A university robotics group needs a six-legged walking robot with which to rehearse lunar surface work on Earth. Students will use it to test gaits and to rebuild the machine between tests, so limbs, feet and sensor head must come off and go back on in the hall, and any limb must fit any limb station. All tools needed for an exchange travel with the robot.

It works in a dry indoor hall with an overhead hoist, on a hard level floor and on a bed of dry sand. One operator must be able to stop it at the robot and from outside its reach. Releasing a stop must not restart it.

The group supplies the lidar: 103 mm across, 72 mm high, 0.83 kg, with one central 1/4-20 thread and two dowel holes 88.9 mm apart in its base.

The maker is a small builder of special machines. It has machining, sheet-metal, welding, plastics and electronics shops, and regular suppliers for castings, mouldings, forgings, composites, springs and coatings.

| Need | Target or limit |
|---|---|
| Yearly volume | 1 robot |
| Payload on top of the body | 15 kg |
| Mass without payload | 125 kg at most |
| One limb with its foot | 20 kg at most |
| Body with limbs and sensor head off | 1500 x 1200 mm at most, in plan |
| Clear height under the body, standing tall | 600 mm at least |
| Lidar window above the floor | 1100 mm at least |
| Sinkage, three feet down, sand bearing 10 kPa | 30 mm at most |
| Battery supply | 44.4 V nominal |
| Exchange of one limb, two people | 10 minutes |

## Design

**What the feet ask of the joints**

I carry 110 kg as the design mass. With 15 kg of payload the robot weighs 125 x 9.81 = 1,226 N. If it lifts its limbs in pairs, four evenly loaded feet carry 307 N each. On an uneven floor three may carry everything, 409 N each on average. In the layout below, feet stand 495 and 905 mm from the long centre line, so of three alternate feet the worst placed takes 1,226 x 495 / (495 + 905) = 433 N with the limbs straight out.

Each limb gets three driven axes: a vertical hip swing, then a horizontal lift and a parallel knee. The hip-to-lift distance is 250 mm and the thigh is 220 mm. With the thigh level and the shin upright, the lift joint holds 307 x 0.22 = 67 N m. With the thigh 86 degrees down the lever is only 15 mm and the torque 5 N m. So the robot stands tall, and crouches only briefly. The hip axes are then 818 mm above the floor.

I could put the knee motor at the hip and drive the knee by belt. That lightens the thigh but gives two kinds of joint. For a single robot I prefer one joint made 18 times. The actuator is bought complete: 48 V motor, 64:1 planetary gearing, driver and encoder, giving 48 N m rated, 120 N m peak and 57 rpm. A raised limb with its thigh 20 degrees down, even at one sixth of the whole mass, needs 18.3 x 9.81 x 0.207 = 37 N m at the lift.

Walking would ask more if the hips alone swung 22 degrees, for the feet would then scrub about 19 mm sideways. At an assumed friction of 0.5, six equally loaded feet would drag with 102 N each. That is 27 N m at a hip, 61 at a knee and 84 at a lift, and the last two exceed the rating. So lift and knee move with the hip. At 22 degrees the limb reaches out to 265 / cos 22° = 286 mm, with the thigh 81 degrees down instead of 86 and the shin still upright. The foot keeps to a straight track, and the body dips 2.5 mm over all six feet alike. On three alternate feet an end foot then carries up to 508 N, and its lift holds 508 x 0.036 = 18 N m.

**Holding the joint from both sides**

A link hung on the output alone would put its whole tilting moment into the actuator's narrow output bearing. On three alternate feet, limbs straight out, weight alone tilts the hip with up to 433 x 0.265 = 115 N m. Drag along the limb can add to that until the lift gives way at its 120 N m peak, which makes 120 + 433 x 0.25 = 228 N m. I therefore grip the next link in a fork. One cheek sits on the output, the other on a 6002 ball bearing. This lies 79 mm from the output bearing and sees 228 / 0.079 = 2.9 kN. That is already at its static rating of 2.85 kN, so the controller holds a lift to 100 N m. That leaves 100 + 433 x 0.25 = 208 N m, or 2.6 kN. The bearing's inner ring floats 1 mm each way, so only the actuator takes thrust.

The brackets are 6 mm plates of 6061-T6. Dowels carry the torque at the lugs and the output; the actuator's case is held mainly by the eight M3 screws on its output side, 120 / (8 x 0.0425) = 353 N each. The short links are 48 x 3 mm tubes. A stuck foot bends the thigh's hardest, with up to 370 N m as worked out below. Over a section modulus of 4,490 mm³ that is 82 MPa, still under the roughly 110 MPa that 6061 keeps beside a weld. Each tube is dowelled into collars at both ends before welding, which sets the angle between the joints. The lugs are drilled and reamed afterwards, so weld distortion doesn't reach the axes.

The encoder sits on the motor side and repeats every 360 / 64 = 5.6 degrees of the joint. A 4 mm drill shank through cheek and case ring therefore holds the joint at 0 or 90 degrees for zeroing.

**A lock that fits either way round**

A screwed flange is simple, but 13 separable joints with ten screws each would make every rebuild slow. A plug-and-socket bayonet needs two kinds of half. I use one face for both halves: five dovetail jaws with 45 degree flanks on a 114 mm ring. The module is pushed on and twisted, and five spring pins rise behind its jaws.

The hardest case when standing tall is a stuck foot with the hip at peak torque, should the controller's limit fail: 120 / 0.265 = 453 N at the sole, which twists the coupler with 453 x 0.818 = 370 N m. Five pins at 46 mm radius take 1.6 kN each. At the limb stations, four dowels at 50 mm radius carry 1.85 kN each from ring to mount, and again from ring to hip flange.

To release it, five printed wedges slide into the windows between the jaws and press the pins down, leaving both hands free. They are stowed on the robot.

**A light body that keeps six stations in place**

Two solid 8 mm plates that just span the six stations, about 0.72 m² each, would weigh 16 kg apiece. A welded tube frame would be light, but six coupler faces would need truing afterwards. I choose two lattice decks of 7075-T6, 116 mm apart, with milled mounts dowelled between them. Two limbs stand back to back at each end of a long spine and one at each end of a cross arm.

The outer ties are struts, so they are square, 8 x 8 mm. I estimate a buckling factor of 2.8 on three sliding feet, still to be tested. At 5 mm thickness the ties would keep (5/8)³ = 24% of their out-of-plane stiffness, and that margin would be gone. The decks are cut as blanks and then milled.

**Shins that hold the batteries, feet that turn**

Three motors can draw 3 x 19 = 57 A in one limb. Feeding six limbs from the body would take heavy trunks, so each shin has its own 44.4 V, 5 Ah battery, and two more lie in the body. A closed tube would hide the electronics; four 10 mm posts between two milled plates make an open cage 120 mm square, with sheet cross braces. A printed tray slides in from the ankle end.

Each foot is a 320 mm spun steel bowl below a bought turntable, so the foot stays put while the limb swings. A flat sole would touch at its edge as soon as the shin leaned. A ball's cap of 268 mm radius touches only 268 x sin 1° = 5 mm off axis for each degree.

The lidar module locks to a short welded mast. With its coupler straight on the deck, the window would start at 1,085 mm, too low. The mast lifts it to 1,276 mm.

**Leads, stops and the order of work**

One sleeved bundle runs from the shin past knee and lift to the body, with a free loop at each joint. At the hip it is at least 480 mm long between its fixings; a full swing takes 410 mm. All batteries share one bus, with fuses at both ends of each limb's trunk. The stop button and a bought radio stop each cut the contactor supply and the bus charging. A self-holding relay then needs a fresh start command.

The mounts, supports and pillars go on the lower deck first, then the electrics tray and the upper deck, then shelf, switches and mast. Limbs are built on the bench; each motor is plugged in before its axle bracket covers it. For shin service the foot comes off and four screws at the ankle free the end plate. The tray then slides out, once the bundle's leads are unplugged from it.

**Check against the brief**

- Volume, 1 a year: met. The bowl needs a spinning former; no part needs a mould or a press tool.
- Payload, 15 kg: met standing tall on four feet, with 5 N m at a lift rated for 48; walking is to be tested. If three dragging feet carried everything, a lift could need 0.5 x 433 x 0.818 = 177 N m, beyond its peak. There are no load cells to share the load by. So lift and knee move along with the hip and keep each foot on a straight track, without the scrub.
- Mass, 125 kg: to be checked with joint brakes; 110 kg without them.
- Limb with foot, 20 kg: to be checked with its two brakes. Without them, even the whole mass divided by six is 18.3 kg.
- Body in plan: met, about 1350 x 1080 mm over stop button, leads and couplers, of 1500 x 1200 mm allowed.
- Clear height: met, 747 mm under the deck's screw heads, where 600 mm is asked.
- Lidar window: met, at 1,276 mm against 1,100 mm. The lidar's thread and dowel pattern are met too.
- Sinkage: to be checked with joint brakes, and within the limit on three alternate feet only, limbs straight out. Without brakes the worst placed carries 433 N, which at 10 kPa needs a circle of 117 mm radius. The bowl reaches that at 27 mm. With 12 kg more it carries 475 N and sinks the full 30 mm. At the end of a 22 degree stride the feet stand 107 mm off, and even without brakes an end foot carries 508 N and sinks 32 mm: missed. On three feet in sand the stride must therefore shrink, with brakes to about 35 mm each way. If two of the three stand opposite each other, they carry up to 613 N each and sink 39 mm: missed, so the controller bars that stance on sand.
- Supply, 44.4 V: met, by 12 cells in series at 3.7 V.
- Limb exchange, 10 minutes: to be tested. The coupler needs no screws, but the bundle's clip on the deck has one.
- Any limb on any station: met; all six have the same coupler and plug. The controller must know which limbs stand at the ends, where the inward swing stops at 65 degrees.
- Tools on board: met. The wedges alone wouldn't do: the bundle's clip needs a 2.5 mm hex key, the wedges' own screw a 3 mm one, and zeroing the 4 mm drill. A printed holder on the shelf grips all three, low enough to pass under the leads.
- Stops and restart: missed in part. Both stops and the fresh start are provided in the circuit, to be tested before the first walk, but without joint brakes a stop lets a raised limb fall.

Weak spots remain. The joints have no brakes, so a stop lets bent limbs sink; the robot walks under its hoist, on two slings. These catch the body but not a raised limb, so before release the lifts and knees need actuators with brakes that close when the power goes, and all 18 joints need brackets with room for these longer ones. Together that may add 12 kg, not the whole 15 kg left in the mass, or the feet sink too deep; the limb's 20 kg has to be checked again. Joints and turntables are open to sand; both need seals or covers, not in the model yet, before they work in it. A stuck foot at full hip torque would load the 6002 with 370 / 0.079 = 4.7 kN, beyond its rating, so the controller holds a hip to 25 N m. That makes 25 / 0.265 x 0.818 = 77 N m, which with the lift's 208 N m at right angles to it comes to 222 N m, or 2.8 kN. At the end of a stride, 508 N on a foot makes that 3.0 kN, over the rating. Pushing 125 kg ahead at 0.5 m/s² takes only 125 x 0.5 / 6 x 0.286 = 3 N m at each hip. With four feet on uneven ground, two opposite ones can carry nearly everything, 613 N each, and still overload that bearing if they drag. So before release the joints need a larger one there, such as a 6202 with 3.75 kN. The actuator's output bearing takes about as much, and its rating has to be asked of the supplier. The lidar's supply lead ends at the board inside the body, so it must be unplugged there; for a quick exchange it needs a plug at the mast's foot, which the model lacks. The choice of that actuator, the brackets' new length and the mass of both are still to be worked out, and the model has neither the brakes nor the longer brackets yet. The controller's torque and stance limits are still to be programmed and tested.

design.py (build123d, millimetres) builds the pieces and their assembly, and ends with product, the parts list, where each made piece names the folder of its shop programs. Part 1 of 3:

FILE: design.py
"""1: a six-legged lunar walker of six like limbs, six shoes, a lattice pallet and a lidar module, locked together by five-jaw couplers."""

import math
from collections import defaultdict
from functools import cache

from build123d import *


# Stance
LEGS = range(6)
HIP_SWING = (0, 0, -66, -4, 0, 0)
THIGH_DROP = 86
SHOE_INDEX = (0, 4, 1, 0, 2, 3)  # which of its five ways each shoe is locked on
SHOE_TURN = 45
HIP_RANGE, LIFT_RANGE, KNEE_RANGE = (-90, 90), (-30, 100), (-30, 100)  # the controller's limits, from the limb stretched out
HIP_INWARD = 65  # an end limb stops short of the deck's outer tie
COXA, THIGH = 250, 220

# Screw holes. Screws in metal are set with medium thread locker
CLEAR = {3: 3.4, 4: 4.5, 5: 5.5}
PITCH = {3: 0.5, 4: 0.7, 5: 0.8, 6: 1}
RUN_OUT = 3  # pilot beyond a blind thread
LEAD_IN = 0.5
SINK_D = 9  # for M4 ISO 10642
PEG_D, PEG_L, PEG_PLAY, PEG_HOLE = 5, 12, 0.03, 8  # ISO 2338 dowels: tight in the lugs, a slip fit in the plates
WASHER = (6.4, 18, 1.6)  # ISO 7093 M6

# Coupler
COUPLER_D, COUPLER_BORE = 114, 57
RING_H, CUP_H = 28, 46
JAWS, JAW_H, JAW_R, JAW_ANGLE = 5, 12, 39, 25
JAW_LAND, JAW_PLAY, JAW_TWIST = 1, 0.04, 18
RING_PCD, RING_HOLES, RING_TAP = 70, 10, 12
RING_PEG = (30, 40)  # four dowels in a ring's back carry the hip's torque into mount and flange
SKIRT_BORE, SKIRT_H, CUP_FLOOR = 106, 18, 16
RIB_W, RIB_BLEND = 18, 6
SKIRT_SCREW_Z = 8
PIN_R, PIN_D, PIN_PLAY, PIN_OUT = 46, 8, 0.06, 7
PIN_GUIDE, PIN_ROOM_D, PIN_COLLAR_D, PIN_COLLAR_H = 9, 10.5, 10, 3
PIN_ANGLE = 360 / JAWS - JAW_ANGLE - math.degrees(math.asin((PIN_D / 2 + JAW_PLAY) / PIN_R))
SPRING_D, SPRING_WIRE, SPRING_FREE, SPRING_COILS = 9, 0.7, 24, 6
SPRING_L = RING_H - PIN_GUIDE - PIN_COLLAR_H
PILOT_H, PILOT_PLAY = 3, 0.12
SPIGOT_D, SPIGOT_BORE = SKIRT_BORE - PILOT_PLAY, 80
WEDGE_H, WEDGE_TIP, WEDGE_RAMP, WEDGE_FLAT = JAW_H - 0.4, 4, 18, 17  # the release tool: a wedge for each window, as wide as a pin
WEDGE_GRIP, WEDGE_CORNER = (22, 20), 3  # its grip stops on the coupler's rim

# Actuator, AK80-64 faces: 8 x M3 on 85 at both ends of the case, 6 x M4 on 28 on the output
CASE_D, CASE_HALF, CASE_PCD, CASE_HOLES = 98, 23, 85, 8
BOSS_D, HOOD_TOP, OUTPUT_Z = 70, 30, -32
OUTPUT_D, OUTPUT_PCD, OUTPUT_HOLES, OUTPUT_PILOT = 40, 28, 6, 12
DOWELS, DOWEL_D, DOWEL_OUT = 3, 4, 5  # stand on the output, centre its cheek and carry its torque
DOWEL_PLAY, OUTPUT_CLEAR = 0.04, 12.5
STAGE_RATIO, SUN_R, MESH_GAP = 8, 3.2, 0.2
ANNULUS_R = SUN_R * (STAGE_RATIO - 1)
PLANET_R, PLANET_ORBIT = (ANNULUS_R - SUN_R) / 2 - MESH_GAP, (ANNULUS_R + SUN_R) / 2

# Joint brackets: x runs to the next link, z along the axis toward the axle
PLATE_T = 6
LUG_H, LUG_TAP, LUG_SCREW_EDGE, LUG_PEG_EDGE = 12, 12, 16.5, 5.5
YOKE_X, FORK_X = 64, 68  # from the axis to the shoulders beside the lugs
FOOT_GAP = 0.3  # a plate's cut edge stays clear of its shoulder, and the dowels place it
YOKE_W, FORK_W, LUG_INSET = 60, 72, 2
YOKE_T, FORK_T, FORK_LUG = 5, 12, 18
FORK_HOLE_D, FORK_HOLE_PITCH = 3.4, (28, 62)  # two small holes each side of the tube
CASE_SCREWS = (90, 135, 180, 225, 270)
HORN_PLAY, BOSS_SEAT = 0.3, BOSS_D + 0.03  # the ring on the output's side is bored to the case's boss
ZERO_D, ZERO_ANGLES = 4, (22.5, 112.5)  # a drill's shank through cheek and ring holds the joint at 0 or 90 degrees while it is zeroed
BRACKET_D, BRACKET_FRONT, BRACKET_CORNER, BRACKET_LEG_D, BRACKET_LEG_H = 96, 22, 8, 9, 8
BRACKET_HUB_D, BRACKET_HUB_H, STUB_D, STUB_H, STUB_PLAY = 32, 3, 6, 3, 0.04  # two legs end in stubs that locate the bracket
BRACKET_Z = CASE_HALF + PLATE_T
BRACKET_TOP = BRACKET_Z + BRACKET_LEG_H + PLATE_T
CHEEK_Z = 48
OUTPUT_CHEEK_R, AXLE_CHEEK_R = 22, 21
BEARING_BORE, BEARING_D, BEARING_W, BEARING_RACE, BEARING_LIP, LIP_T = 15, 32, 9, 20.4, 29, 1  # 6002
HUB_H = LIP_T + BEARING_W  # of the axle cheek round its bearing
BEARING_SEAT, JOURNAL_D, FLOAT = BEARING_D - 0.015, BEARING_BORE - 0.01, 1  # M7 and g6; the inner ring floats each way, so the actuator alone takes thrust
AXLE_D, AXLE_PRESS, AXLE_HEAD_D, AXLE_HEAD_H, AXLE_STEP_D, AXLE_TAP = 20, 0.05, 24, 2, 19, 11
TUBE_D, TUBE_WALL, TUBE_PLAY, VENT_D = 48, 3, 0.2, 12
COLLAR_D, COLLAR_H, TUBE_PEG_PLAY = 57, 12, 0.1  # a dowel through collar and tube clocks each end of a link before it is welded
HIP_FLANGE_T = 8
HIP = 2 * RING_H + JAW_H + HIP_FLANGE_T + YOKE_X  # from the pallet's face to the hip axis

# Shin
SHIN_W, SHIN_PLATE_T, SHIN_CORNER = 120, 8, 3
POST_W, POST_L, POST_TAP = 10, 350, 12
POST_AT = (SHIN_W - POST_W) / 2
BRACE_T, BRACE_BAR, BRACE_NEAR, BRACE_FAR = 2, 14, 22, 30
BRACE_SPAN = POST_L - BRACE_NEAR - BRACE_FAR
OPEN_SIDED = (0, 1)  # limbs without a brace on the axle side
TRAY_W, TRAY_T, TAB_W, TAB_L, TAB_Y, TAB_PLAY = 92, 5, 28, 4, 8, 0.3
TRAY_END_PLAY = 0.7
CLAMP_Y, CLAMP_REACH, CLAMP_W, CLAMP_T, CLAMP_TAP = -18, 16, 12, 1.5, 8  # the bundle's P-clips, on the knee plate's edge and on the deck
BOSS_H, BOSS_OD = 6, 8
CAGE_X = FORK_X + SHIN_PLATE_T
SHIN_END = CAGE_X + POST_L + SHIN_PLATE_T

# Electrics
BATTERY = (300, 50, 48)
PALLET_BATTERY_X = 164
STRAP_W, STRAP_T, SHIN_STRAPS, PALLET_STRAPS = 20, 1.5, (48, 125, 220, 279), (105, 215)
EAR_T, EAR_R = 2, 5
BMS, BMS_EARS = (76, 54, 12), 86
CONTACTOR_D, CONTACTOR_H, CONTACTOR_EARS = 38, 34, 50
CONVERTER, CONVERTER_EARS = (44, 28, 16), 54
PCB_T = 1.6
PI, PI_HOLES, PI_HOLE_X = (85, 56), (58, 49), -10  # Raspberry Pi hole pattern
PI_HEADER, HEADER_GRIP = (50.8, 5, 8.5), 0.04  # 2 x 20 pins at 2.54, and the squeeze of the socket's contacts
PI_NET, PI_POWER = (45, 17.75, 8.35), (-31.3, -29.2, 3.2)  # the mouths of its RJ45 and USB-C sockets
NET_NOSE, USB_NOSE, MOTOR_NOSE, NOSE_PLAY = (11.7, 8, 13), (8.25, 2.4, 6.5), (12, 4.4, 7), 0.1  # RJ45, USB-C and XT30 (2+2): width, height and depth in the socket
NET_PLUG, USB_PLUG, MOTOR_PLUG = (12, 10, 16), (12, 6.4, 10), (13.6, 5.4, 12)  # and what stands out of it
LIMB_BOARD, PALLET_BOARD, BOARD_EDGE, BOARD_CORNER = (84, 84), (152, 88), 4.5, 3
SHIN_UNITS = {"board": (48, 0), "contactor": (125, 20), "converter": (125, -22), "bms": (220, 8), "fuse": (205, -34), "computer": (318, 0)}
LIMB_PORTS = {"hip": (-25, -32), "lift": (-6, -32), "knee": (13, -32), "trunk": (-27, 2), "charge": (-2, 2), "supply": (26, -6), "pack": (-8, 24.5), "control": (10, 33), "coil": (24, 33)}  # sockets on the board
PALLET_PORTS = [(x, y) for y in (-35, 35) for x in (-56, -32, -8, 16)]
LIMB_SOCKETS, BATTERY_SOCKETS = (2, 0, 6, 1, 4, 5), (3, 7)  # which of them each takes
CONTROL_HEADERS, COIL_HEADERS = [(12 * k - 62, -8) for k in LEGS], ((19, -8), (9, -8))  # the limbs' stop and on lines; the pallet's own two contactors
CONTROL_PORTS = {"taps": (53, 37), "charge": (37, 36), "panel": (69, 0), "radio": (57, 0), "converter": (45, 4), "lidar": (30, 14)}
XT60_PITCH, XT30_PITCH, VH_PITCH, XH_PITCH = 7.2, 5, 3.96, 2.5
BLADE_AT, BLADE_PEG_D = (-1.2, 12), 2.4  # a blade fuse's holder from its socket, and the hole of its peg
PALLET_UNITS = {"board": (0, -122), "bms": (0, 248), "fuse": (37, 245), "relay": (22, 98), "converter": (0, 165)}
SPACER_D = 6
PLUG, NET_COUPLER = (42, 21, 10), (32, 16, 18)
FUSE_HOLDER, FUSE_EARS = (44, 17, 20), 54
BUNDLE_D, LEADS_D = 14, 8  # a limb's sleeve; the pallet's leads to it, side by side
MAIN_D, LEAD_D, THIN_D, NET_D = 4.3, 3.7, 2.4, 3.5  # thin-wall wire of 6, 4 and 1.5 mm2; slim patch cable
CONTROL_D, SIGNAL_D = 2, 1.4  # 1 mm2 for JST VH contacts, 0.33 mm2 for JST XH
TIE_BAND, CABLE_TIES = (4.8, 1.2), (0.3, 0.55, 0.8)  # width and thickness; places along each tie bar
WRAPS = {"coxa": (24, -125, 14, 34), "thigh": (36, -104, 42, 30)}  # width; place from the next axis; the bundle's y and z
BUNDLE_SIDE = (1, -1, -1, -1, 1, -1)  # the side of each thigh that its bundle passes

# Shoe
BOWL_D, BOWL_R, BOWL_T = 320, 268, 1.5  # a ball's cap, so that it stands on the turntable's axis when the shin leans a little
DISC_D, ACRYLIC_T, DISC_LAND, BEVEL_ANGLE = 300, 10, 5, 30
TABLE_W, TABLE_H, TABLE_T, TABLE_HOLES, TABLE_RACE, TABLE_BORE = 152, 9, 1, 132, 132, 116  # 6 inch turntable
ADAPTER_ANGLE = 20
SHIM_W, SHIM_T, SHIM_CLIP = 122, 5, 20
BEVEL_H = ACRYLIC_T - DISC_LAND
BEVEL_W = BEVEL_H / math.tan(math.radians(BEVEL_ANGLE))
BOND_T, BOND_RISE = 2, 2  # an elastic bed, thick enough for the acrylic's growth when warm
DISC_Z = BOWL_R - math.sqrt((BOWL_R - BOWL_T - BOND_T) ** 2 - ((DISC_D - BEVEL_W) / 2) ** 2) - BEVEL_H / 2
SHOE_H = DISC_Z + ACRYLIC_T + TABLE_H + ACRYLIC_T + SHIM_T  # from the sole to the back of its coupler

# Pallet
PALLET_L, PALLET_W, DECK_GAP = 1300, 1000, 116
DECK_T, OUTER_TIE_W = 8, 8  # the outer ties are struts: square, so that they don't buckle on three feet with the payload
END_X, END_Y = 590, 90
SPINE_HALF, ARM_HALF = 56, 46
TIE_W, TIE_FROM, TIE_TO = 10, (354, SPINE_HALF), (ARM_HALF, 325)
TIE_ANGLE = math.degrees(math.atan2(TIE_TO[1] - TIE_FROM[1], TIE_FROM[0] - TIE_TO[0]))
TIE_DX, TIE_DY = TIE_W / 2 / math.sin(math.radians(TIE_ANGLE)), TIE_W / 2 / math.cos(math.radians(TIE_ANGLE))
SEAT_Y, SEAT_END = 98, 349  # a sling's seat on the spine's node; the tie's flank keeps it from sliding inward
SEAT_X = TIE_FROM[0] + TIE_DX - (SEAT_Y - SPINE_HALF) / math.tan(math.radians(TIE_ANGLE))
MOUNT_W, MOUNT_T, MOUNT_CLIP, MOUNT_POCKET_D, MOUNT_WEB = 120, 16, 22, 88, 7
MOUNT_SCREW, MOUNT_PEG = 22, 32  # the dowels stand a mount on the deck and carry its shear
RIM_SLOPE = (PALLET_W / 2 - END_Y) / (END_X - MOUNT_W)
RIM_Y = PALLET_W / 2 + MOUNT_W / 2 * RIM_SLOPE - OUTER_TIE_W * math.hypot(1, RIM_SLOPE)  # where an outer tie's inner edge would meet x = 0
END_HALF = 68
OUTER_WINDOW = ((ARM_HALF, RIM_Y - ARM_HALF * RIM_SLOPE), (ARM_HALF, TIE_TO[1] + TIE_DY), (SEAT_X, SEAT_Y), (SEAT_END, SEAT_Y), (394, 59), ((RIM_Y - END_HALF) / RIM_SLOPE, END_HALF))
INNER_WINDOW = ((ARM_HALF, TIE_TO[1] - TIE_DY), (ARM_HALF, SPINE_HALF), (TIE_FROM[0] - TIE_DX, SPINE_HALF))
WINDOW_R, SLOT_R, DECK_CORNER = 10, 20, 8
SPINE_SLOTS, ARM_SLOTS = ((75, 322, 68), (380, 545, 80)), ((75, 300, 56), (346, 466, 56))  # from, to, width
NOTCH_X, NOTCH_W, DECK_BORE = 615, 84, 50
SUPPORT_X, SUPPORT_Y, SUPPORT_W, SUPPORT_T, SUPPORT_SCREW = 350, 321, 92, 10, 38
SUPPORT_WINDOW, SUPPORT_WINDOW_R = (72, 76), 10
SUPPORT_FOOT, SUPPORT_ROWS = 30, (6, 24)  # its feet reach outward, and two rows of screws hold the uprights' bending
DECK_TAP = 14
PILLAR_D, PILLAR_AT = 12, 34
DECK_TRAY_T, DECK_TRAY_X, DECK_TRAY_Y = 8, 316, 308
TRAY_HOLES, SHELF_HOLES = ((285, 47), (39, 296)), ((285, 47), (445, 51))
SHELF_T, SHELF_L, SHELF_W = 5, 200, 120
ROUTER, ROUTER_EARS, ROUTER_X = (34, 84, 70), 94, -340
RECEIVER, RECEIVER_EARS, RECEIVER_X = (60, 56, 22), 70, -424  # the radio stop hangs under the shelf, in the deck's window
WEDGES_AT = (-298, 18)  # the screw that stows the five wedges on the shelf
TOOLS_AT, HOLDER, HOLDER_EARS, HOLDER_SLIT = (-420, 10), (50, 16, 10), 40, 1  # the other tools' holder on the shelf, low enough to pass under the leads
HEX_KEYS = {2.5: (56, 18), 3: (63, 20)}  # long and short arm, ISO 2936
DRILL_L, DRILL_OUT = 75, 12
TOOLS = {"Hex key 2.5": (-11, 2.5 / math.cos(math.pi / 6), 0), "Zeroing drill": (0, ZERO_D, DRILL_OUT), "Hex key 3": (11, 3 / math.cos(math.pi / 6), 0)}  # place along the holder, bore, and how far it stands out
CHARGE_PLUG_AT = (150, -130, -40)  # the pallet's own, from its middle
STATION_PLUG_X, STATION_CLAMP_Y = -26, 39  # from a station's face; its plug lies between two clips
PANEL_H, PANEL_T, PANEL_SCREW, PANEL_HOLE, SWITCH_PITCH, SWITCH_DEPTH = 56, 5, 18, 22.5, 48, 35  # on the pallet's rear end, between the hips
SLING_W, SLING_T, SLING_X, SLING_L, SLING_EYE = 25, 1.5, 331, 235, (56, 12)
SLING_LEAN, SLING_SPREAD = 7, 6

# Mast and lidar module
MAST_BASE_D, MAST_BASE_BORE, MAST_BASE_H, MAST_WINDOW, MAST_FOOT_T, MAST_HEAD_T = 110, 84, 58, (30, 24), 7, 5
MAST_L, MAST_SINK = 121, 2
MAST_SCREWS, MAST_SCREW_Z = 4, 8  # the base has a second row of holes as far from its foot
MAST_PLUG_H, MAST_PLUG_BORE, MAST_HEAD_ROOM = 16, 66, (9, 12)  # the foot's spigot; the counterbores of the base's screws
SLEEVE_D, SLEEVE_H, SLEEVE_WALL, SLEEVE_ROOF, SLEEVE_BORE, SLEEVE_EDGE = 120, 78, 4, 6, 91, 4
LIDAR_D, LIDAR_BASE, LIDAR_WINDOW, LIDAR_CAP, LIDAR_DOWELS = 103, 19, 38, 15, 88.9  # VLP-16 base: 1/4-20 and two dowels
SLEEVE_PLAY, INSERT_D, INSERT_L, INSERT_SINK = 0.3, 5, 6, 0.3
RACK_W, RACK_H, RACK_T, RACK_Y, RACK_FOOT_W, RACK_SPAN, RACK_RIB = 62, 68, 4, -17, 10, 72, 4
RACK_TURN = -24  # the computer's sockets reach into two bays of the coupler
VENT_SLOT, VENT_ANGLES = (30, 4), [180 + side * a for side in (1, -1) for a in range(14, 63, 12)]  # at the back; air comes in by the coupler's windows
WASHER_SINK = 1.5
INTERFACE, INTERFACE_EARS = (40, 26, 10), 50

PALLET_Z = SHOE_H + RING_H + JAW_H + CUP_H + SHIN_END + THIGH * math.sin(math.radians(THIGH_DROP))
UP = (Align.CENTER, Align.CENTER, Align.MIN)
DOWN = (Align.CENTER, Align.CENTER, Align.MAX)


def polar(r, angle):
    return r * math.cos(math.radians(angle)), r * math.sin(math.radians(angle))


def corners(x, y):
    return [(sx * x, sy * y) for sx in (1, -1) for sy in (1, -1)]


def facing(at, way):
    """A place whose z points out of the face at that point."""
    return Location(Plane(origin=at, z_dir=way))


def tapped(size, depth, pilot=RUN_OUT):
    """The room of a tapped hole under z = 0: the thread at its major diameter, and the pilot beyond it."""
    with BuildPart() as hole:
        Cylinder(size / 2, depth, align=DOWN)
        Cylinder((size - PITCH[size]) / 2, depth + pilot, align=DOWN)
    return hole.part


def section(*points):
    """Half an outline about z, as (radius, height)."""
    with BuildSketch(Plane.XZ) as half:
        Polygon(*points, align=None)
    return half.sketch


def clipped(w, h, clip):
    """The corners of an octagon."""
    x, y = w / 2, h / 2
    return [(x, y - clip), (x - clip, y), (clip - x, y), (-x, y - clip), (-x, clip - y), (clip - x, -y), (x - clip, -y), (x, clip - y)]


# ---------------------------------------------------------------- couplers
RING_SCREWS = [polar(RING_PCD / 2, k * 360 / JAWS) for k in range(JAWS)]
RING_TAPS = [polar(RING_PCD / 2, k * 360 / RING_HOLES) for k in range(RING_HOLES)]
RING_PEGS = corners(*RING_PEG)
RING_PEG_HOLES = [facing((*p, 0), (0, 0, -1)) for p in RING_PEGS]
PINS = [polar(PIN_R, PIN_ANGLE + k * 360 / JAWS) for k in range(JAWS)]
SKIRT_ANGLES = [PIN_ANGLE + (k + 0.5) * 360 / RING_HOLES for k in range(RING_HOLES)]


def skirt_holes(z, d, count=RING_HOLES):
    return [facing((*polar(d / 2, a), z), (*polar(1, a), 0)) for a in SKIRT_ANGLES[:: RING_HOLES // count]]


@cache
def jaw_gap():
    """The gap on z = 0 from one jaw's radial back to the next one's flank, which is flat, at 45 degrees, and holds the x axis at half height."""
    flank, far = JAW_H / 2 + JAW_PLAY, COUPLER_D
    with BuildPart() as gap:
        with BuildSketch():
            Polygon((0, 0), polar(far, JAW_ANGLE - 360 / JAWS), (far, flank), (JAW_R - JAW_H, flank), align=None)
        extrude(amount=JAW_H + 1)
        with BuildSketch(Plane.YZ):
            tip = flank - JAW_H + JAW_LAND
            Polygon((flank, 0), (far, 0), (far, JAW_H + 1), (tip, JAW_H + 1), (tip, JAW_H - JAW_LAND), align=None)
        extrude(amount=far, mode=Mode.SUBTRACT)
    return gap.part


def crown(face):
    """The outline of the rim that the jaws are cut from, on a coupler's face."""
    return (COUPLER_D / 2, face + JAW_H), (JAW_R, face + JAW_H), (JAW_R, face), (COUPLER_BORE / 2, face)


@cache
def pin_room():
    """The stepped bore of a lock pin, under the coupler's face at z = 0."""
    with BuildPart() as room:
        Cylinder(PIN_D / 2, PIN_GUIDE, align=DOWN)
        with Locations((0, 0, -PIN_GUIDE)):
            Cylinder(PIN_ROOM_D / 2, RING_H - PIN_GUIDE, align=DOWN)
    return room.part


@cache
def make_coupler_ring():
    r, b = COUPLER_D / 2, COUPLER_BORE / 2
    with BuildPart() as ring:
        revolve(section((b + LEAD_IN, 0), (r - LEAD_IN, 0), (r, LEAD_IN), *crown(RING_H), (b, LEAD_IN)))
        with Locations((0, 0, RING_H)), PolarLocations(0, JAWS):
            add(jaw_gap(), mode=Mode.SUBTRACT)
        with Locations(*[(*p, RING_H) for p in PINS]):
            add(pin_room(), mode=Mode.SUBTRACT)
        with Locations(*[facing((*p, 0), (0, 0, -1)) for p in RING_TAPS]):
            add(tapped(4, RING_TAP, RING_H - RING_TAP), mode=Mode.SUBTRACT)
        with Locations(*RING_PEG_HOLES):
            Cylinder(PEG_D / 2, PEG_HOLE, align=DOWN, mode=Mode.SUBTRACT)
    return ring.part


@cache
def make_coupler_cup():
    r, b, s = COUPLER_D / 2, COUPLER_BORE / 2, SKIRT_BORE / 2
    with BuildPart() as cup:
        revolve(section((s + LEAD_IN, 0), (r - LEAD_IN, 0), (r, LEAD_IN), *crown(CUP_H), (b, SKIRT_H), (s, SKIRT_H), (s, LEAD_IN)))
        with BuildSketch(Plane.XY.offset(SKIRT_H)) as bay:  # five ribs stay and hold the pins
            Circle(s - 1)
            with PolarLocations(PIN_R, JAWS, PIN_ANGLE):
                Rectangle(2 * PIN_R - COUPLER_BORE + RIB_W / 2, RIB_W, mode=Mode.SUBTRACT)
            fillet([v for v in bay.vertices() if math.hypot(v.X, v.Y) > PIN_R and min(math.dist((v.X, v.Y), p) for p in PINS) < RIB_W * 0.7], RIB_BLEND)
        extrude(amount=CUP_H - CUP_FLOOR - SKIRT_H, mode=Mode.SUBTRACT)
        with Locations((0, 0, CUP_H)), PolarLocations(0, JAWS):
            add(jaw_gap(), mode=Mode.SUBTRACT)
        with Locations(*[(*p, CUP_H) for p in PINS]):
            add(pin_room(), mode=Mode.SUBTRACT)
        with Locations(*skirt_holes(SKIRT_SCREW_Z, COUPLER_D)):
            Cylinder(CLEAR[4] / 2, r - s + 1, align=DOWN, mode=Mode.SUBTRACT)
    return cup.part


@cache
def make_lock_pin():
    r, c, top = (PIN_D - PIN_PLAY) / 2, PIN_COLLAR_D / 2, PIN_COLLAR_H + PIN_GUIDE + PIN_OUT
    with BuildPart() as pin:
        revolve(section((0, 0), (c, 0), (c, PIN_COLLAR_H), (r, PIN_COLLAR_H), (r, top - 1), (r - 1, top), (0, top)))
    return pin.part


@cache
def make_lock_spring():
    with BuildPart() as spring:
        Cylinder(SPRING_D / 2, SPRING_L, align=UP)
        Cylinder(SPRING_D / 2 - SPRING_WIRE, SPRING_L, align=UP, mode=Mode.SUBTRACT)
    return spring.part


@cache
def make_release_wedge():
    """It slides into a window along the module's jaw and presses the pin down. With five in, the module turns until its jaws cover the pins; the wedges then come out."""
    flat, back = WEDGE_GRIP[0] / 2, -WEDGE_H / 2
    ramp = flat + WEDGE_FLAT
    with BuildPart() as wedge:
        with BuildSketch():
            Polygon((flat, back), (ramp + WEDGE_RAMP, back), (ramp + WEDGE_RAMP, back + WEDGE_TIP), (ramp, back + WEDGE_H), (flat, back + WEDGE_H), align=None)
            RectangleRounded(*WEDGE_GRIP, WEDGE_CORNER)
        extrude(amount=PIN_D)
        Hole(CLEAR[4] / 2)
    return wedge.part


# ---------------------------------------------------------------- joint brackets
CASE_POINTS = [polar(CASE_PCD / 2, a) for a in CASE_SCREWS]
STUB_POINTS, LEG_POINTS = [CASE_POINTS[0], CASE_POINTS[-1]], CASE_POINTS[1:-1]
CASE_TAPS = [polar(CASE_PCD / 2, k * 360 / CASE_HOLES) for k in range(CASE_HOLES)]
ZERO_POINTS = [polar(CASE_PCD / 2, a) for a in ZERO_ANGLES]
OUTPUT_POINTS = [polar(OUTPUT_PCD / 2, k * 360 / OUTPUT_HOLES) for k in range(OUTPUT_HOLES)]
DOWEL_POINTS = [polar(OUTPUT_PCD / 2, 180 / OUTPUT_HOLES + k * 360 / DOWELS) for k in range(DOWELS)]
YOKE_LUG_W, FORK_LUG_W = YOKE_W - 2 * LUG_INSET, FORK_W - 2 * LUG_INSET
YOKE_POINTS, YOKE_PEGS = ([(LUG_H / 2 - YOKE_X, side * (YOKE_LUG_W / 2 - edge)) for side in (1, -1)] for edge in (LUG_SCREW_EDGE, LUG_PEG_EDGE))
FORK_POINTS, FORK_PEGS = ([(FORK_X - LUG_H / 2, side * (FORK_LUG_W / 2 - edge)) for side in (1, -1)] for edge in (LUG_SCREW_EDGE, LUG_PEG_EDGE))
YOKE_LUG = (-CASE_HALF, CASE_HALF)
FORK_LUGS = (OUTPUT_Z, CHEEK_Z)
COLLAR_HOLE = facing((0, COLLAR_D / 2, -COLLAR_H / 2), (0, 1, 0))


def lug_holes(ends, base, points):
    """The mouths of holes in the two end faces of the lugs on a plate of that thickness."""
    return [facing((x, y, base + LUG_H / 2), (way, 0, 0)) for x, way in zip(ends, (-1, 1)) for _, y in points]


def teardrop(r, foot, width):
    """A round end of radius r on the axis, with tangent flanks to a foot at x = foot."""
    knee = abs(foot) - LUG_H
    touch = math.degrees(math.atan2(width / 2, knee) + math.acos(r / math.hypot(knee, width / 2)))
    x, y = polar(r, touch)
    way = math.copysign(1, foot)
    end = foot - way * FOOT_GAP
    with BuildSketch() as outline:
        with BuildLine():
            Polyline((way * x, y), (way * knee, width / 2), (end, width / 2), (end, -width / 2), (way * knee, -width / 2), (way * x, -y))
            ThreePointArc((way * x, -y), (-way * r, 0), (way * x, y))
        make_face()
    return outline.sketch


@cache
def make_case_ring():
    with BuildPart() as ring:
        extrude(teardrop(CASE_D / 2, -YOKE_X, YOKE_W), PLATE_T, dir=(0, 0, 1))
        with Locations((0, 0, PLATE_T)):
            CounterSinkHole(BOSS_SEAT / 2, BOSS_SEAT / 2 + LEAD_IN, counter_sink_angle=90)
        for points, d in ((CASE_TAPS, CLEAR[3]), (YOKE_POINTS, CLEAR[5]), (YOKE_PEGS, PEG_D + PEG_PLAY), (ZERO_POINTS, ZERO_D)):
            with Locations(*points):
                Hole(d / 2)
    return ring.part


@cache
def make_case_plate():
    inner, outer = BOSS_D / 2 + HORN_PLAY, CASE_D / 2
    with BuildPart() as plate:
        with BuildSketch():
            add(teardrop(outer, -YOKE_X, YOKE_W))
            Circle(inner, mode=Mode.SUBTRACT)
            Rectangle(CASE_D, 2 * CASE_D, align=(Align.MIN, Align.CENTER), mode=Mode.SUBTRACT)
            with Locations((0, (inner + outer) / 2), (0, -(inner + outer) / 2)):
                Circle((outer - inner) / 2)
        extrude(amount=PLATE_T)
        for points, d in ((LEG_POINTS, CLEAR[3]), (STUB_POINTS, STUB_D), (YOKE_POINTS, CLEAR[5]), (YOKE_PEGS, PEG_D + PEG_PLAY)):
            with Locations(*points):
                Hole(d / 2)
    return plate.part


@cache
def make_axle_bracket():
    top, stub = BRACKET_LEG_H + PLATE_T, (STUB_D - STUB_PLAY) / 2
    with BuildPart() as bracket:
        with BuildSketch(Plane.XY.offset(BRACKET_LEG_H)) as plate:  # cut back at the front, where the actuator's socket lies open
            Circle(BRACKET_D / 2)
            with Locations((BRACKET_FRONT, 0)):
                Rectangle(BRACKET_D, BRACKET_D, align=(Align.MIN, Align.CENTER), mode=Mode.SUBTRACT)
            fillet(plate.vertices().group_by(Axis.X)[-1], BRACKET_CORNER)
        extrude(amount=PLATE_T)
        with Locations((0, 0, top)):
            Cylinder(BRACKET_HUB_D / 2, BRACKET_HUB_H, align=UP)
        with Locations(*STUB_POINTS):
            Cylinder(stub, STUB_H, align=DOWN)
        chamfer(bracket.edges().group_by(Axis.Z)[0], 0.3)
        with Locations(*CASE_POINTS):
            Cylinder(BRACKET_LEG_D / 2, BRACKET_LEG_H, align=UP)
            Hole(CLEAR[3] / 2)
        with Locations(facing((0, 0, BRACKET_LEG_H), (0, 0, -1))):
            CounterSinkHole(AXLE_D / 2, AXLE_D / 2 + LEAD_IN, counter_sink_angle=90)
    return bracket.part


BEARING_Z = CHEEK_Z + LIP_T
AXLE_Z = BRACKET_TOP - PLATE_T
AXLE_SEAT = PLATE_T + BRACKET_HUB_H
AXLE_STEP = BEARING_Z - FLOAT - AXLE_Z
AXLE_L = AXLE_STEP + BEARING_W + 2 * FLOAT


@cache
def make_axle():
    h, seat, s, j = AXLE_HEAD_D / 2, (AXLE_D + AXLE_PRESS) / 2, AXLE_STEP_D / 2, JOURNAL_D / 2
    with BuildPart() as axle:
        revolve(section((0, -AXLE_HEAD_H), (h, -AXLE_HEAD_H), (h, 0), (seat, 0), (seat, AXLE_SEAT), (s, AXLE_STEP), (j, AXLE_STEP), (j, AXLE_L - LEAD_IN), (j - LEAD_IN, AXLE_L), (0, AXLE_L)))
        with Locations((0, 0, AXLE_L)):
            add(tapped(6, AXLE_TAP), mode=Mode.SUBTRACT)
    return axle.part


@cache
def make_output_cheek():
    dowel = (DOWEL_D + DOWEL_PLAY) / 2
    with BuildPart() as cheek:
        extrude(teardrop(OUTPUT_CHEEK_R, FORK_X, FORK_W), PLATE_T, dir=(0, 0, 1))
        with Locations(*[(*p, PLATE_T) for p in DOWEL_POINTS]):
            CounterSinkHole(dowel, dowel + 0.3, counter_sink_angle=90)
        for points, d in (([(0, 0)], OUTPUT_CLEAR), (OUTPUT_POINTS, CLEAR[4]), (FORK_POINTS, CLEAR[5]), (FORK_PEGS, PEG_D + PEG_PLAY), (ZERO_POINTS[:1], ZERO_D)):
            with Locations(*points):
                Hole(d / 2)
    return cheek.part


@cache
def make_axle_cheek():
    with BuildPart() as cheek:
        extrude(teardrop(AXLE_CHEEK_R, FORK_X, FORK_W), PLATE_T, dir=(0, 0, 1))
        with Locations((0, 0, PLATE_T)):
            Cylinder(AXLE_CHEEK_R - 1, HUB_H - PLATE_T, align=UP)
        with Locations((0, 0, HUB_H)):
            CounterBoreHole(BEARING_LIP / 2, BEARING_SEAT / 2, BEARING_W)
            Cone(BEARING_SEAT / 2, BEARING_SEAT / 2 + 0.3, 0.3, align=DOWN, mode=Mode.SUBTRACT)
        for points, d in ((FORK_POINTS, CLEAR[5]), (FORK_PEGS, PEG_D + PEG_PLAY)):
            with Locations(*points):
                Hole(d / 2)
    return cheek.part


def collar():
    """The tube's socket under z = 0, with the hole of the dowel that clocks it."""
    r, b = COLLAR_D / 2, (TUBE_D + TUBE_PLAY) / 2
    with BuildPart() as socket:
        revolve(section((b, 0), (b, LEAD_IN - COLLAR_H), (b + LEAD_IN, -COLLAR_H), (r, -COLLAR_H), (r, 0)))
        with Locations(COLLAR_HOLE):
            Cylinder(PEG_D / 2, PEG_L, align=DOWN, mode=Mode.SUBTRACT)
    return socket.part


def yoke_lug(base):
    """The lug that an actuator's ring and plate are dowelled and screwed to."""
    with BuildPart() as lug:
        with Locations((0, 0, base)):
            Box(2 * CASE_HALF, YOKE_LUG_W, LUG_H, align=UP)
        with Locations(*lug_holes(YOKE_LUG, base, YOKE_POINTS)):
            add(tapped(5, LUG_TAP), mode=Mode.SUBTRACT)
        with Locations(*lug_holes(YOKE_LUG, base, YOKE_PEGS)):
            Cylinder(PEG_D / 2, PEG_HOLE, align=DOWN, mode=Mode.SUBTRACT)
    return lug.part


@cache
def make_yoke_base():
    with BuildPart() as base:
        Box(2 * (CASE_HALF + PLATE_T), YOKE_W, YOKE_T, align=UP)
        add(yoke_lug(YOKE_T))
        Hole(VENT_D / 2)
        add(collar())
    return base.part


def fork_lugs(base):
    """The two lugs that the cheeks are dowelled and screwed to."""
    with BuildPart() as lugs:
        with Locations((OUTPUT_Z + FORK_LUG / 2, 0, base), (CHEEK_Z - FORK_LUG / 2, 0, base)):
            Box(FORK_LUG, FORK_LUG_W, LUG_H, align=UP)
        with Locations(*lug_holes(FORK_LUGS, base, FORK_POINTS)):
            add(tapped(5, LUG_TAP), mode=Mode.SUBTRACT)
        with Locations(*lug_holes(FORK_LUGS, base, FORK_PEGS)):
            Cylinder(PEG_D / 2, PEG_HOLE, align=DOWN, mode=Mode.SUBTRACT)
    return lugs.part


FORK_MIDDLE = (OUTPUT_Z + CHEEK_Z) / 2
FORK_HOLES = [(FORK_MIDDLE + x, y) for x, y in corners(FORK_HOLE_PITCH[0] / 2, FORK_HOLE_PITCH[1] / 2)]


@cache
def make_fork_base():
    with BuildPart() as base:
        with Locations((FORK_MIDDLE, 0, 0)):
            Box(CHEEK_Z - OUTPUT_Z + 2 * PLATE_T, FORK_W, FORK_T, align=UP)
        Hole(VENT_D / 2)
        with Locations(*FORK_HOLES):
            Hole(FORK_HOLE_D / 2)
        add(collar())
        add(fork_lugs(FORK_T))
    return base.part


TUBE_X = FORK_X + FORK_T
COXA_TUBE, THIGH_TUBE = (link - TUBE_X - YOKE_X - YOKE_T for link in (COXA, THIGH))
COXA_HOLES, THIGH_HOLES = ([facing((*polar(TUBE_D / 2, a), z), (*polar(1, a), 0)) for a, z in ((90, COLLAR_H / 2), (90 - twist, length - COLLAR_H / 2))] for length, twist in ((COXA_TUBE, 90), (THIGH_TUBE, 0)))
MAST_TUBE = MAST_L + 2 * MAST_SINK


def tube(length, holes=()):
    with BuildPart() as piece:
        with BuildSketch():
            Circle(TUBE_D / 2)
            Circle(TUBE_D / 2 - TUBE_WALL, mode=Mode.SUBTRACT)
        extrude(amount=length)
        for at in holes:
            with Locations(at):
                Cylinder((PEG_D + TUBE_PEG_PLAY) / 2, PEG_L, align=DOWN, mode=Mode.SUBTRACT)
    return piece.part


@cache
def make_coxa_tube():
    return tube(COXA_TUBE, COXA_HOLES)


@cache
def make_thigh_tube():
    return tube(THIGH_TUBE, THIGH_HOLES)


FLANGE_SCREWS = [(x, y) for x, y in RING_TAPS if abs(x) > BRACKET_Z or abs(y) > YOKE_W / 2]  # those that the lug and its dowels leave free


@cache
def make_hip_flange():
    r, p = COUPLER_D / 2, (COUPLER_BORE - PILOT_PLAY) / 2
    with BuildPart() as flange:
        revolve(section((0, -PILOT_H), (p - LEAD_IN, -PILOT_H), (p, LEAD_IN - PILOT_H), (p, 0), (r, 0), (r, HIP_FLANGE_T), (0, HIP_FLANGE_T)))
        with Locations(*[(*p, HIP_FLANGE_T) for p in FLANGE_SCREWS]):
            CounterSinkHole(CLEAR[4] / 2, SINK_D / 2, counter_sink_angle=90)
        with Locations(*RING_PEGS):
            Hole((PEG_D + PEG_PLAY) / 2)
        add(yoke_lug(HIP_FLANGE_T))
        Hole(VENT_D / 2)
    return flange.part


# ---------------------------------------------------------------- shin
POST_POINTS = corners(POST_AT, POST_AT)
CLAMP_HOLE = facing((SHIN_W / 2, CLAMP_Y - CLAMP_REACH, SHIN_PLATE_T / 2), (1, 0, 0))
SPIGOT_TAP = (SPIGOT_D - SPIGOT_BORE) / 2 + 1


def shin_plate(tray_side):
    """An end plate's outline, with the holes of the posts and the slot of the tray."""
    with BuildSketch() as outline:
        RectangleRounded(SHIN_W, SHIN_W, SHIN_CORNER)
        with Locations(*POST_POINTS):
            Circle(CLEAR[5] / 2, mode=Mode.SUBTRACT)
        with Locations((tray_side * TAB_Y, -TRAY_T / 2)):
            SlotCenterToCenter(TAB_W, TRAY_T + 2 * TAB_PLAY, mode=Mode.SUBTRACT)
    return outline.sketch


def spigot(base):
    """The ring that goes into a coupler cup's skirt and closes its pin bores."""
    r, b, top = SPIGOT_D / 2, SPIGOT_BORE / 2, base + SKIRT_H
    with BuildPart() as ring:
        revolve(section((b, base), (r, base), (r, top - LEAD_IN), (r - LEAD_IN, top), (b, top)))
        with Locations(*skirt_holes(base + SKIRT_SCREW_Z, SPIGOT_D, JAWS)):
            Cylinder(2, SPIGOT_TAP, align=DOWN, mode=Mode.SUBTRACT)
    return ring.part


@cache
def make_knee_plate():
    with BuildPart() as plate:
        extrude(shin_plate(1), SHIN_PLATE_T)
        add(fork_lugs(SHIN_PLATE_T))
        with Locations(CLAMP_HOLE):
            add(tapped(4, CLAMP_TAP), mode=Mode.SUBTRACT)
    return plate.part


@cache
def make_ankle_plate():
    with BuildPart() as plate:
        extrude(shin_plate(-1), SHIN_PLATE_T)
        with Locations(*RING_TAPS):  # the ring coupler's pattern
            Hole(CLEAR[4] / 2)
        add(spigot(SHIN_PLATE_T))
    return plate.part


POST_CROSS = [facing((POST_W / 2, 0, z), (1, 0, 0)) for z in (BRACE_NEAR, BRACE_NEAR + BRACE_SPAN)] + [facing((0, POST_W / 2, z), (0, 1, 0)) for z in (BRACE_FAR, BRACE_FAR + BRACE_SPAN)]
POST_ENDS = [facing((0, 0, 0), (0, 0, -1)), facing((0, 0, POST_L), (0, 0, 1))]


@cache
def make_shin_post():
    with BuildPart() as post:
        Box(POST_W, POST_W, POST_L, align=UP)
        with Locations(*POST_ENDS):
            add(tapped(5, POST_TAP + 2), mode=Mode.SUBTRACT)
        with Locations(*POST_CROSS):
            Cylinder(2, POST_W, align=DOWN, mode=Mode.SUBTRACT)
    return post.part


@cache
def make_cross_brace():
    slant = math.degrees(math.atan2(2 * POST_AT, BRACE_SPAN))
    with BuildPart() as brace:
        with BuildSketch():
            for way in (1, -1):
                SlotCenterToCenter(math.hypot(BRACE_SPAN, 2 * POST_AT), BRACE_BAR, rotation=way * slant)
            Rectangle(POST_L, SHIN_W - 0.4, mode=Mode.INTERSECT)
            with Locations(*corners(BRACE_SPAN / 2, POST_AT)):
                Circle(CLEAR[4] / 2, mode=Mode.SUBTRACT)
        extrude(amount=BRACE_T)
    return brace.part


def ears(span):
    return [(span / 2, 0), (-span / 2, 0)]


def board_holes(size):
    return corners(size[0] / 2 - BOARD_EDGE, size[1] / 2 - BOARD_EDGE)


def on(place, points):
    return [tuple((place * Pos(*p)).position)[:2] for p in points]


PI_POINTS = [(PI_HOLE_X + x, y) for x, y in corners(PI_HOLES[0] / 2, PI_HOLES[1] / 2)]
SHIN_PLACES = {name: Pos(*at) * Rot(0, 0, -90 * (name == "computer")) for name, at in SHIN_UNITS.items()}
SHIN_FIXINGS = [p for name, points in (("contactor", ears(CONTACTOR_EARS)), ("converter", ears(CONVERTER_EARS)), ("bms", ears(BMS_EARS)), ("fuse", ears(FUSE_EARS)), ("board", board_holes(LIMB_BOARD))) for p in on(SHIN_PLACES[name], points)]
SHIN_PI_FIXINGS = on(SHIN_PLACES["computer"], PI_POINTS)
PILOT = {2.2: 1.8, 2.9: 2.4}  # of thread-forming screws in plastic
STRAP_SLOT = (STRAP_W + 2, STRAP_T + 2.5)


@cache
def make_shin_tray():
    with BuildPart() as tray:
        with BuildSketch():
            with Locations((POST_L / 2, 0)):
                RectangleRounded(POST_L - TRAY_END_PLAY, TRAY_W, 4)
            with Locations((POST_L / 2, TAB_Y)):
                Rectangle(POST_L + 2 * TAB_L, TAB_W)
            with Locations(*[(x, side * (BATTERY[1] + STRAP_SLOT[1]) / 2) for x in SHIN_STRAPS for side in (1, -1)]):
                Rectangle(*STRAP_SLOT, mode=Mode.SUBTRACT)
        extrude(amount=TRAY_T)
        for points, screw, d in ((SHIN_FIXINGS, 2.9, BOSS_OD), (SHIN_PI_FIXINGS, 2.2, SPACER_D)):
            with Locations(*[(*p, TRAY_T + BOSS_H) for p in points]):
                Cylinder(d / 2, BOSS_H, align=DOWN)
                Hole(PILOT[screw] / 2)
    return tray.part


# ---------------------------------------------------------------- shoe
TABLE_POINTS = corners(TABLE_HOLES / 2, TABLE_HOLES / 2)
ADAPTER_POINTS = on(Rot(0, 0, -ADAPTER_ANGLE), RING_SCREWS)
BOWL_SWEEP = math.degrees(math.asin(BOWL_D / 2 / BOWL_R))


@cache
def make_bowl():
    def rim(r):
        return polar(r, BOWL_SWEEP - 90)[0], BOWL_R + polar(r, BOWL_SWEEP - 90)[1]

    with BuildPart() as bowl:
        with BuildSketch(Plane.XZ):
            with BuildLine():
                Line((0, BOWL_T), (0, 0))
                TangentArc((0, 0), rim(BOWL_R), tangent=(1, 0))
                Line(rim(BOWL_R), rim(BOWL_R - BOWL_T))
                TangentArc((0, BOWL_T), rim(BOWL_R - BOWL_T), tangent=(1, 0))
            make_face()
        revolve(axis=Axis.Z)
    return bowl.part


@cache
def make_bond():
    """The bed of adhesive between the disc's bevel and the bowl, in the disc's place."""
    r, top = DISC_D / 2, BEVEL_H + BOND_RISE
    with BuildPart() as bond:
        with BuildSketch(Plane.XZ):
            Polygon((r - BEVEL_W, -BEVEL_H), (BOWL_D / 2, -BEVEL_H), (BOWL_D / 2, top), (r, top), (r, BEVEL_H), (r - BEVEL_W, 0), align=None)
            with Locations((0, BOWL_R - DISC_Z)):
                Circle(BOWL_R - BOWL_T, mode=Mode.INTERSECT)
        revolve(axis=Axis.Z)
    return bond.part


@cache
def make_shoe_disc():
    with BuildPart() as disc:  # its bevel follows the bowl's wall
        revolve(section((0, 0), (DISC_D / 2 - BEVEL_W, 0), (DISC_D / 2, BEVEL_H), (DISC_D / 2, ACRYLIC_T), (0, ACRYLIC_T)))
        with Locations(*TABLE_POINTS):
            Hole(2)
    return disc.part


@cache
def make_shoe_adapter():
    with BuildPart() as adapter:
        with BuildSketch():
            RectangleRounded(TABLE_W, TABLE_W, 3)
            with Locations(*TABLE_POINTS):
                Circle(2, mode=Mode.SUBTRACT)
            with Locations(*ADAPTER_POINTS):
                Circle(CLEAR[4] / 2, mode=Mode.SUBTRACT)
        extrude(amount=ACRYLIC_T)
    return adapter.part


@cache
def make_shoe_shim():
    with BuildPart() as shim:
        with BuildSketch():
            Polygon(*clipped(SHIM_W, SHIM_W, SHIM_CLIP), align=None)
            Circle(COUPLER_BORE / 2 - 4, mode=Mode.SUBTRACT)
            with Locations(*ADAPTER_POINTS):
                Circle(CLEAR[4] / 2, mode=Mode.SUBTRACT)
        extrude(amount=SHIM_T)
    return shim.part


# ---------------------------------------------------------------- pallet
STATIONS = [Pos(x, side * y) * Rot(0, 0, side * 90) for side in (-1, 1) for x, y in ((END_X, END_Y), (0, PALLET_W / 2), (-END_X, END_Y))]
SUPPORTS = [Rot(0, 0, 90 * k) * Pos(0, SUPPORT_T / 2 - reach) * Rot(90, 0, 0) for k, reach in enumerate((SUPPORT_Y, SUPPORT_X) * 2)]
MOUNT_POINTS, MOUNT_PEGS = ([p for s in STATIONS for p in on(s, [(-MOUNT_T / 2, y), (-MOUNT_T / 2, -y)])] for y in (MOUNT_SCREW, MOUNT_PEG))
SUPPORT_HOLES = [(x, z) for x, _ in ears(2 * SUPPORT_SCREW) for z in SUPPORT_ROWS]
SUPPORT_POINTS = [p for s in SUPPORTS for p in on(s, [(x, 0, z) for x, z in SUPPORT_HOLES])]
PILLAR_POINTS = corners(PILLAR_AT, PILLAR_AT)
STATION_CLAMPS = [Pos(STATION_PLUG_X - CLAMP_REACH, side * STATION_CLAMP_Y) for side in (1, -1)]
DECK_TAPS = [p for at in dict.fromkeys(TRAY_HOLES + SHELF_HOLES) for p in corners(*at)] + [tuple((s * at).position)[:2] for s in STATIONS for at in STATION_CLAMPS]
DECK_TRAY_POINTS = [p for at in TRAY_HOLES for p in corners(*at)]
SHELF_X = -(SHELF_HOLES[0][0] + SHELF_HOLES[1][0]) / 2
SHELF_POINTS = [(-x - SHELF_X, side * y) for x, y in SHELF_HOLES for side in (1, -1)]

@cache
def make_deck():
    x, y, tip = PALLET_L / 2, PALLET_W / 2, MOUNT_W / 2
    half = [(x, END_Y), (END_X - tip, END_Y), (tip, y), (-tip, y), (tip - END_X, END_Y), (-x, END_Y)]
    with BuildPart() as deck:
        with BuildSketch() as outline:
            Polygon(*half, *[(-u, -v) for u, v in half], align=None)
            fillet(outline.vertices(), DECK_CORNER)
            with Locations((NOTCH_X + NOTCH_W / 2, 0), (-NOTCH_X - NOTCH_W / 2, 0)):
                SlotCenterToCenter(NOTCH_W, NOTCH_W, mode=Mode.SUBTRACT)
        extrude(amount=DECK_T)
        for sx, sy in corners(1, 1):
            for window in (OUTER_WINDOW, INNER_WINDOW):
                with BuildSketch() as gap:
                    Polygon(*[(sx * u, sy * v) for u, v in window][:: sx * sy], align=None)
                    fillet(gap.vertices(), WINDOW_R)
                extrude(amount=DECK_T, dir=(0, 0, 1), mode=Mode.SUBTRACT)
        with BuildSketch():
            for slots, start in ((SPINE_SLOTS, 0), (ARM_SLOTS, 90)):
                for near, far, width in slots:
                    with PolarLocations((near + far) / 2, 2, start):
                        RectangleRounded(far - near, width, SLOT_R)
            Circle(DECK_BORE / 2)
            with Locations(*MOUNT_POINTS, *SUPPORT_POINTS, *PILLAR_POINTS):
                Circle(CLEAR[5] / 2)
            with Locations(*MOUNT_PEGS):
                Circle((PEG_D + PEG_PLAY) / 2)
            with Locations(*DECK_TAPS):
                Circle(2)
        extrude(amount=DECK_T, mode=Mode.SUBTRACT)
    return deck.part


MOUNT_TAPS, MOUNT_PEG_HOLES = ([facing((x, y, -MOUNT_T / 2), (x, 0, 0)) for x, y in corners(DECK_GAP / 2, apart)] for apart in (MOUNT_SCREW, MOUNT_PEG))
PANEL_TAPS = [facing((x, side * MOUNT_W / 2, -MOUNT_T / 2), (0, side, 0)) for side in (1, -1) for x in (PANEL_SCREW, -PANEL_SCREW)]


@cache
def make_coupler_mount():
    p = (COUPLER_BORE - PILOT_PLAY) / 2
    with BuildPart() as mount:
        with BuildSketch():
            Polygon(*clipped(DECK_GAP, MOUNT_W, MOUNT_CLIP), align=None)
        extrude(amount=-MOUNT_T)
        revolve(section((0, 0), (p, 0), (p, PILOT_H - LEAD_IN), (p - LEAD_IN, PILOT_H), (0, PILOT_H)))
        with Locations(facing((0, 0, -MOUNT_T), (0, 0, -1))):
            CounterBoreHole(DECK_BORE / 2, MOUNT_POCKET_D / 2, MOUNT_T - MOUNT_WEB)
        with Locations(*RING_SCREWS):
            Hole(CLEAR[4] / 2)
        with Locations(*RING_PEGS):
            Hole((PEG_D + PEG_PLAY) / 2)
        with Locations(*MOUNT_TAPS):
            add(tapped(5, DECK_TAP), mode=Mode.SUBTRACT)
        with Locations(*MOUNT_PEG_HOLES):
            Cylinder(PEG_D / 2, PEG_HOLE, align=DOWN, mode=Mode.SUBTRACT)
        with Locations(*PANEL_TAPS):
            add(tapped(4, CLAMP_TAP), mode=Mode.SUBTRACT)
    return mount.part


SUPPORT_TAPS = [facing((x, side * DECK_GAP / 2, z), (0, side, 0)) for side in (1, -1) for x, z in SUPPORT_HOLES]


@cache
def make_mid_support():
    with BuildPart() as support:
        with BuildSketch():
            Rectangle(SUPPORT_W, DECK_GAP)
            RectangleRounded(*SUPPORT_WINDOW, SUPPORT_WINDOW_R, mode=Mode.SUBTRACT)
        extrude(amount=SUPPORT_FOOT)
        with Locations((0, 0, SUPPORT_T)):
            Box(SUPPORT_W, SUPPORT_WINDOW[1], SUPPORT_FOOT, align=UP, mode=Mode.SUBTRACT)
        with Locations(*SUPPORT_TAPS):
            add(tapped(5, DECK_TAP), mode=Mode.SUBTRACT)
    return support.part


PILLAR_ENDS = [facing((0, 0, 0), (0, 0, -1)), facing((0, 0, DECK_GAP), (0, 0, 1))]


@cache
def make_pillar():
    with BuildPart() as pillar:
        Cylinder(PILLAR_D / 2, DECK_GAP, align=UP)
        with Locations(*PILLAR_ENDS):
            add(tapped(5, DECK_TAP), mode=Mode.SUBTRACT)
    return pillar.part


BMS_PLACES = [Rot(0, 0, turn) * Pos(*PALLET_UNITS["bms"]) * Rot(0, 0, 90) for turn in (0, 180)]
FUSE_PLACES = [Rot(0, 0, turn) * Pos(*PALLET_UNITS["fuse"]) * Rot(0, 0, 90) for turn in (0, 180)]
RELAY_PLACES = [Pos(side * PALLET_UNITS["relay"][0], PALLET_UNITS["relay"][1]) * Rot(0, 0, 90) for side in (1, -1)]
STEP_DOWN_PLACE = Pos(*PALLET_UNITS["converter"])
PALLET_BOARD_PLACE = Pos(*PALLET_UNITS["board"]) * Rot(0, 0, 90)
PALLET_FIXINGS = [p for places, span in ((BMS_PLACES, BMS_EARS), (FUSE_PLACES, FUSE_EARS), (RELAY_PLACES, CONTACTOR_EARS), ([STEP_DOWN_PLACE], CONVERTER_EARS)) for place in places for p in on(place, ears(span))]
PALLET_BOARD_FIXINGS = on(PALLET_BOARD_PLACE, board_holes(PALLET_BOARD))


@cache
def make_deck_tray():
    with BuildPart() as tray:
        with BuildSketch() as outline:
            Rectangle(2 * DECK_TRAY_X, 2 * SPINE_HALF)
            Rectangle(2 * ARM_HALF, 2 * DECK_TRAY_Y)
            fillet(outline.vertices(), 6)
            with Locations(*PILLAR_POINTS):
                Circle(PILLAR_D / 2 + 1, mode=Mode.SUBTRACT)
            with Locations(*DECK_TRAY_POINTS):
                Circle(CLEAR[4] / 2, mode=Mode.SUBTRACT)
            with Locations(*PALLET_FIXINGS, *PALLET_BOARD_FIXINGS):
                Circle(1.5, mode=Mode.SUBTRACT)
            with Locations(*[p for x in PALLET_STRAPS for p in corners(x, (BATTERY[1] + DECK_TRAY_T) / 2)]):
                Rectangle(STRAP_SLOT[0], DECK_TRAY_T, mode=Mode.SUBTRACT)
        extrude(amount=DECK_TRAY_T)
    return tray.part


ROUTER_PLACE, RECEIVER_PLACE = Pos(ROUTER_X - SHELF_X, 0, SHELF_T) * Rot(0, 0, 90), Pos(RECEIVER_X - SHELF_X, 0) * Rot(180, 0, 0)
HOLDER_PLACE = Pos(TOOLS_AT[0] - SHELF_X, TOOLS_AT[1], SHELF_T)
SHELF_FIXINGS = on(ROUTER_PLACE, ears(ROUTER_EARS)) + on(RECEIVER_PLACE, ears(RECEIVER_EARS)) + on(HOLDER_PLACE, ears(HOLDER_EARS))
WEDGES_POINT = (WEDGES_AT[0] - SHELF_X, WEDGES_AT[1])


@cache
def make_shelf():
    with BuildPart() as shelf:
        with BuildSketch():
            RectangleRounded(SHELF_L, SHELF_W, 6)
            with Locations(*SHELF_POINTS):
                Circle(CLEAR[4] / 2, mode=Mode.SUBTRACT)
            with Locations(*SHELF_FIXINGS):
                Circle(1.5, mode=Mode.SUBTRACT)
            with Locations(WEDGES_POINT):
                Circle(2, mode=Mode.SUBTRACT)
            with Locations(*[(x - SHELF_X, y) for x, y in SUPPORT_POINTS if abs(x - SHELF_X) < SHELF_L / 2]):
                Circle(6, mode=Mode.SUBTRACT)  # clears the deck's screws
        extrude(amount=SHELF_T)
    return shelf.part


@cache
def make_tool_holder():
    """Its slit bores grip the two hex keys and the drill."""
    w, d, h = HOLDER
    with BuildPart() as holder:
        with BuildSketch(Plane.XZ):
            with Locations((0, h / 2)):
                Rectangle(w, h)
            for x, bore, _ in TOOLS.values():
                with Locations((x, h / 2)):
                    Circle(bore / 2, mode=Mode.SUBTRACT)
                    Rectangle(HOLDER_SLIT, h, align=(Align.CENTER, Align.MIN), mode=Mode.SUBTRACT)
        extrude(amount=d / 2, both=True)
        with Locations(*ears(HOLDER_EARS)):
            Hole(CLEAR[3] / 2)
    return holder.part


PANEL_POINTS = corners(END_Y - MOUNT_T / 2, PANEL_SCREW)
SWITCHES = {"Main switch": (-SWITCH_PITCH, 0), "Stop button": (0, 0), "Start button": (SWITCH_PITCH, 0)}


@cache
def make_switch_panel():
    with BuildPart() as panel:
        with BuildSketch():
            RectangleRounded(2 * END_Y, PANEL_H, 4)
            with Locations(*PANEL_POINTS):
                Circle(CLEAR[4] / 2, mode=Mode.SUBTRACT)
            with Locations(*SWITCHES.values()):
                Circle(PANEL_HOLE / 2, mode=Mode.SUBTRACT)  # 22 mm panel cut-outs
        extrude(amount=PANEL_T)
    return panel.part


def blade_beside(x, y):
    """A socket's fuse stands toward the board's middle."""
    return x + BLADE_AT[0], y + (-1 if y > BLADE_AT[1] else 1) * BLADE_AT[1]


def bare_board(size, trunks):
    with BuildPart() as board:
        with BuildSketch():
            RectangleRounded(*size, BOARD_CORNER)
            with Locations(*board_holes(size)):
                Circle(1.6, mode=Mode.SUBTRACT)
            with Locations(*[blade_beside(*at) for at in trunks]):
                Circle(BLADE_PEG_D / 2, mode=Mode.SUBTRACT)
        extrude(amount=PCB_T)
    return board.part


@cache
def make_limb_board():
    return bare_board(LIMB_BOARD, [LIMB_PORTS["trunk"]])


@cache
def make_pallet_board():
    return bare_board(PALLET_BOARD, [PALLET_PORTS[k] for k in LIMB_SOCKETS])


# ---------------------------------------------------------------- mast and lidar module
MAST_PLUG_D = MAST_BASE_BORE - PILOT_PLAY


def mast_holes(z, d):
    return [facing((*polar(d / 2, k * 360 / MAST_SCREWS), z - MAST_SCREW_Z), (*polar(1, k * 360 / MAST_SCREWS), 0)) for k in range(MAST_SCREWS)]


MAST_BASE_HOLES = mast_holes(MAST_BASE_H, MAST_BASE_D) + mast_holes(2 * MAST_SCREW_Z, MAST_BASE_D)[1:]  # the cable gate takes the place of one
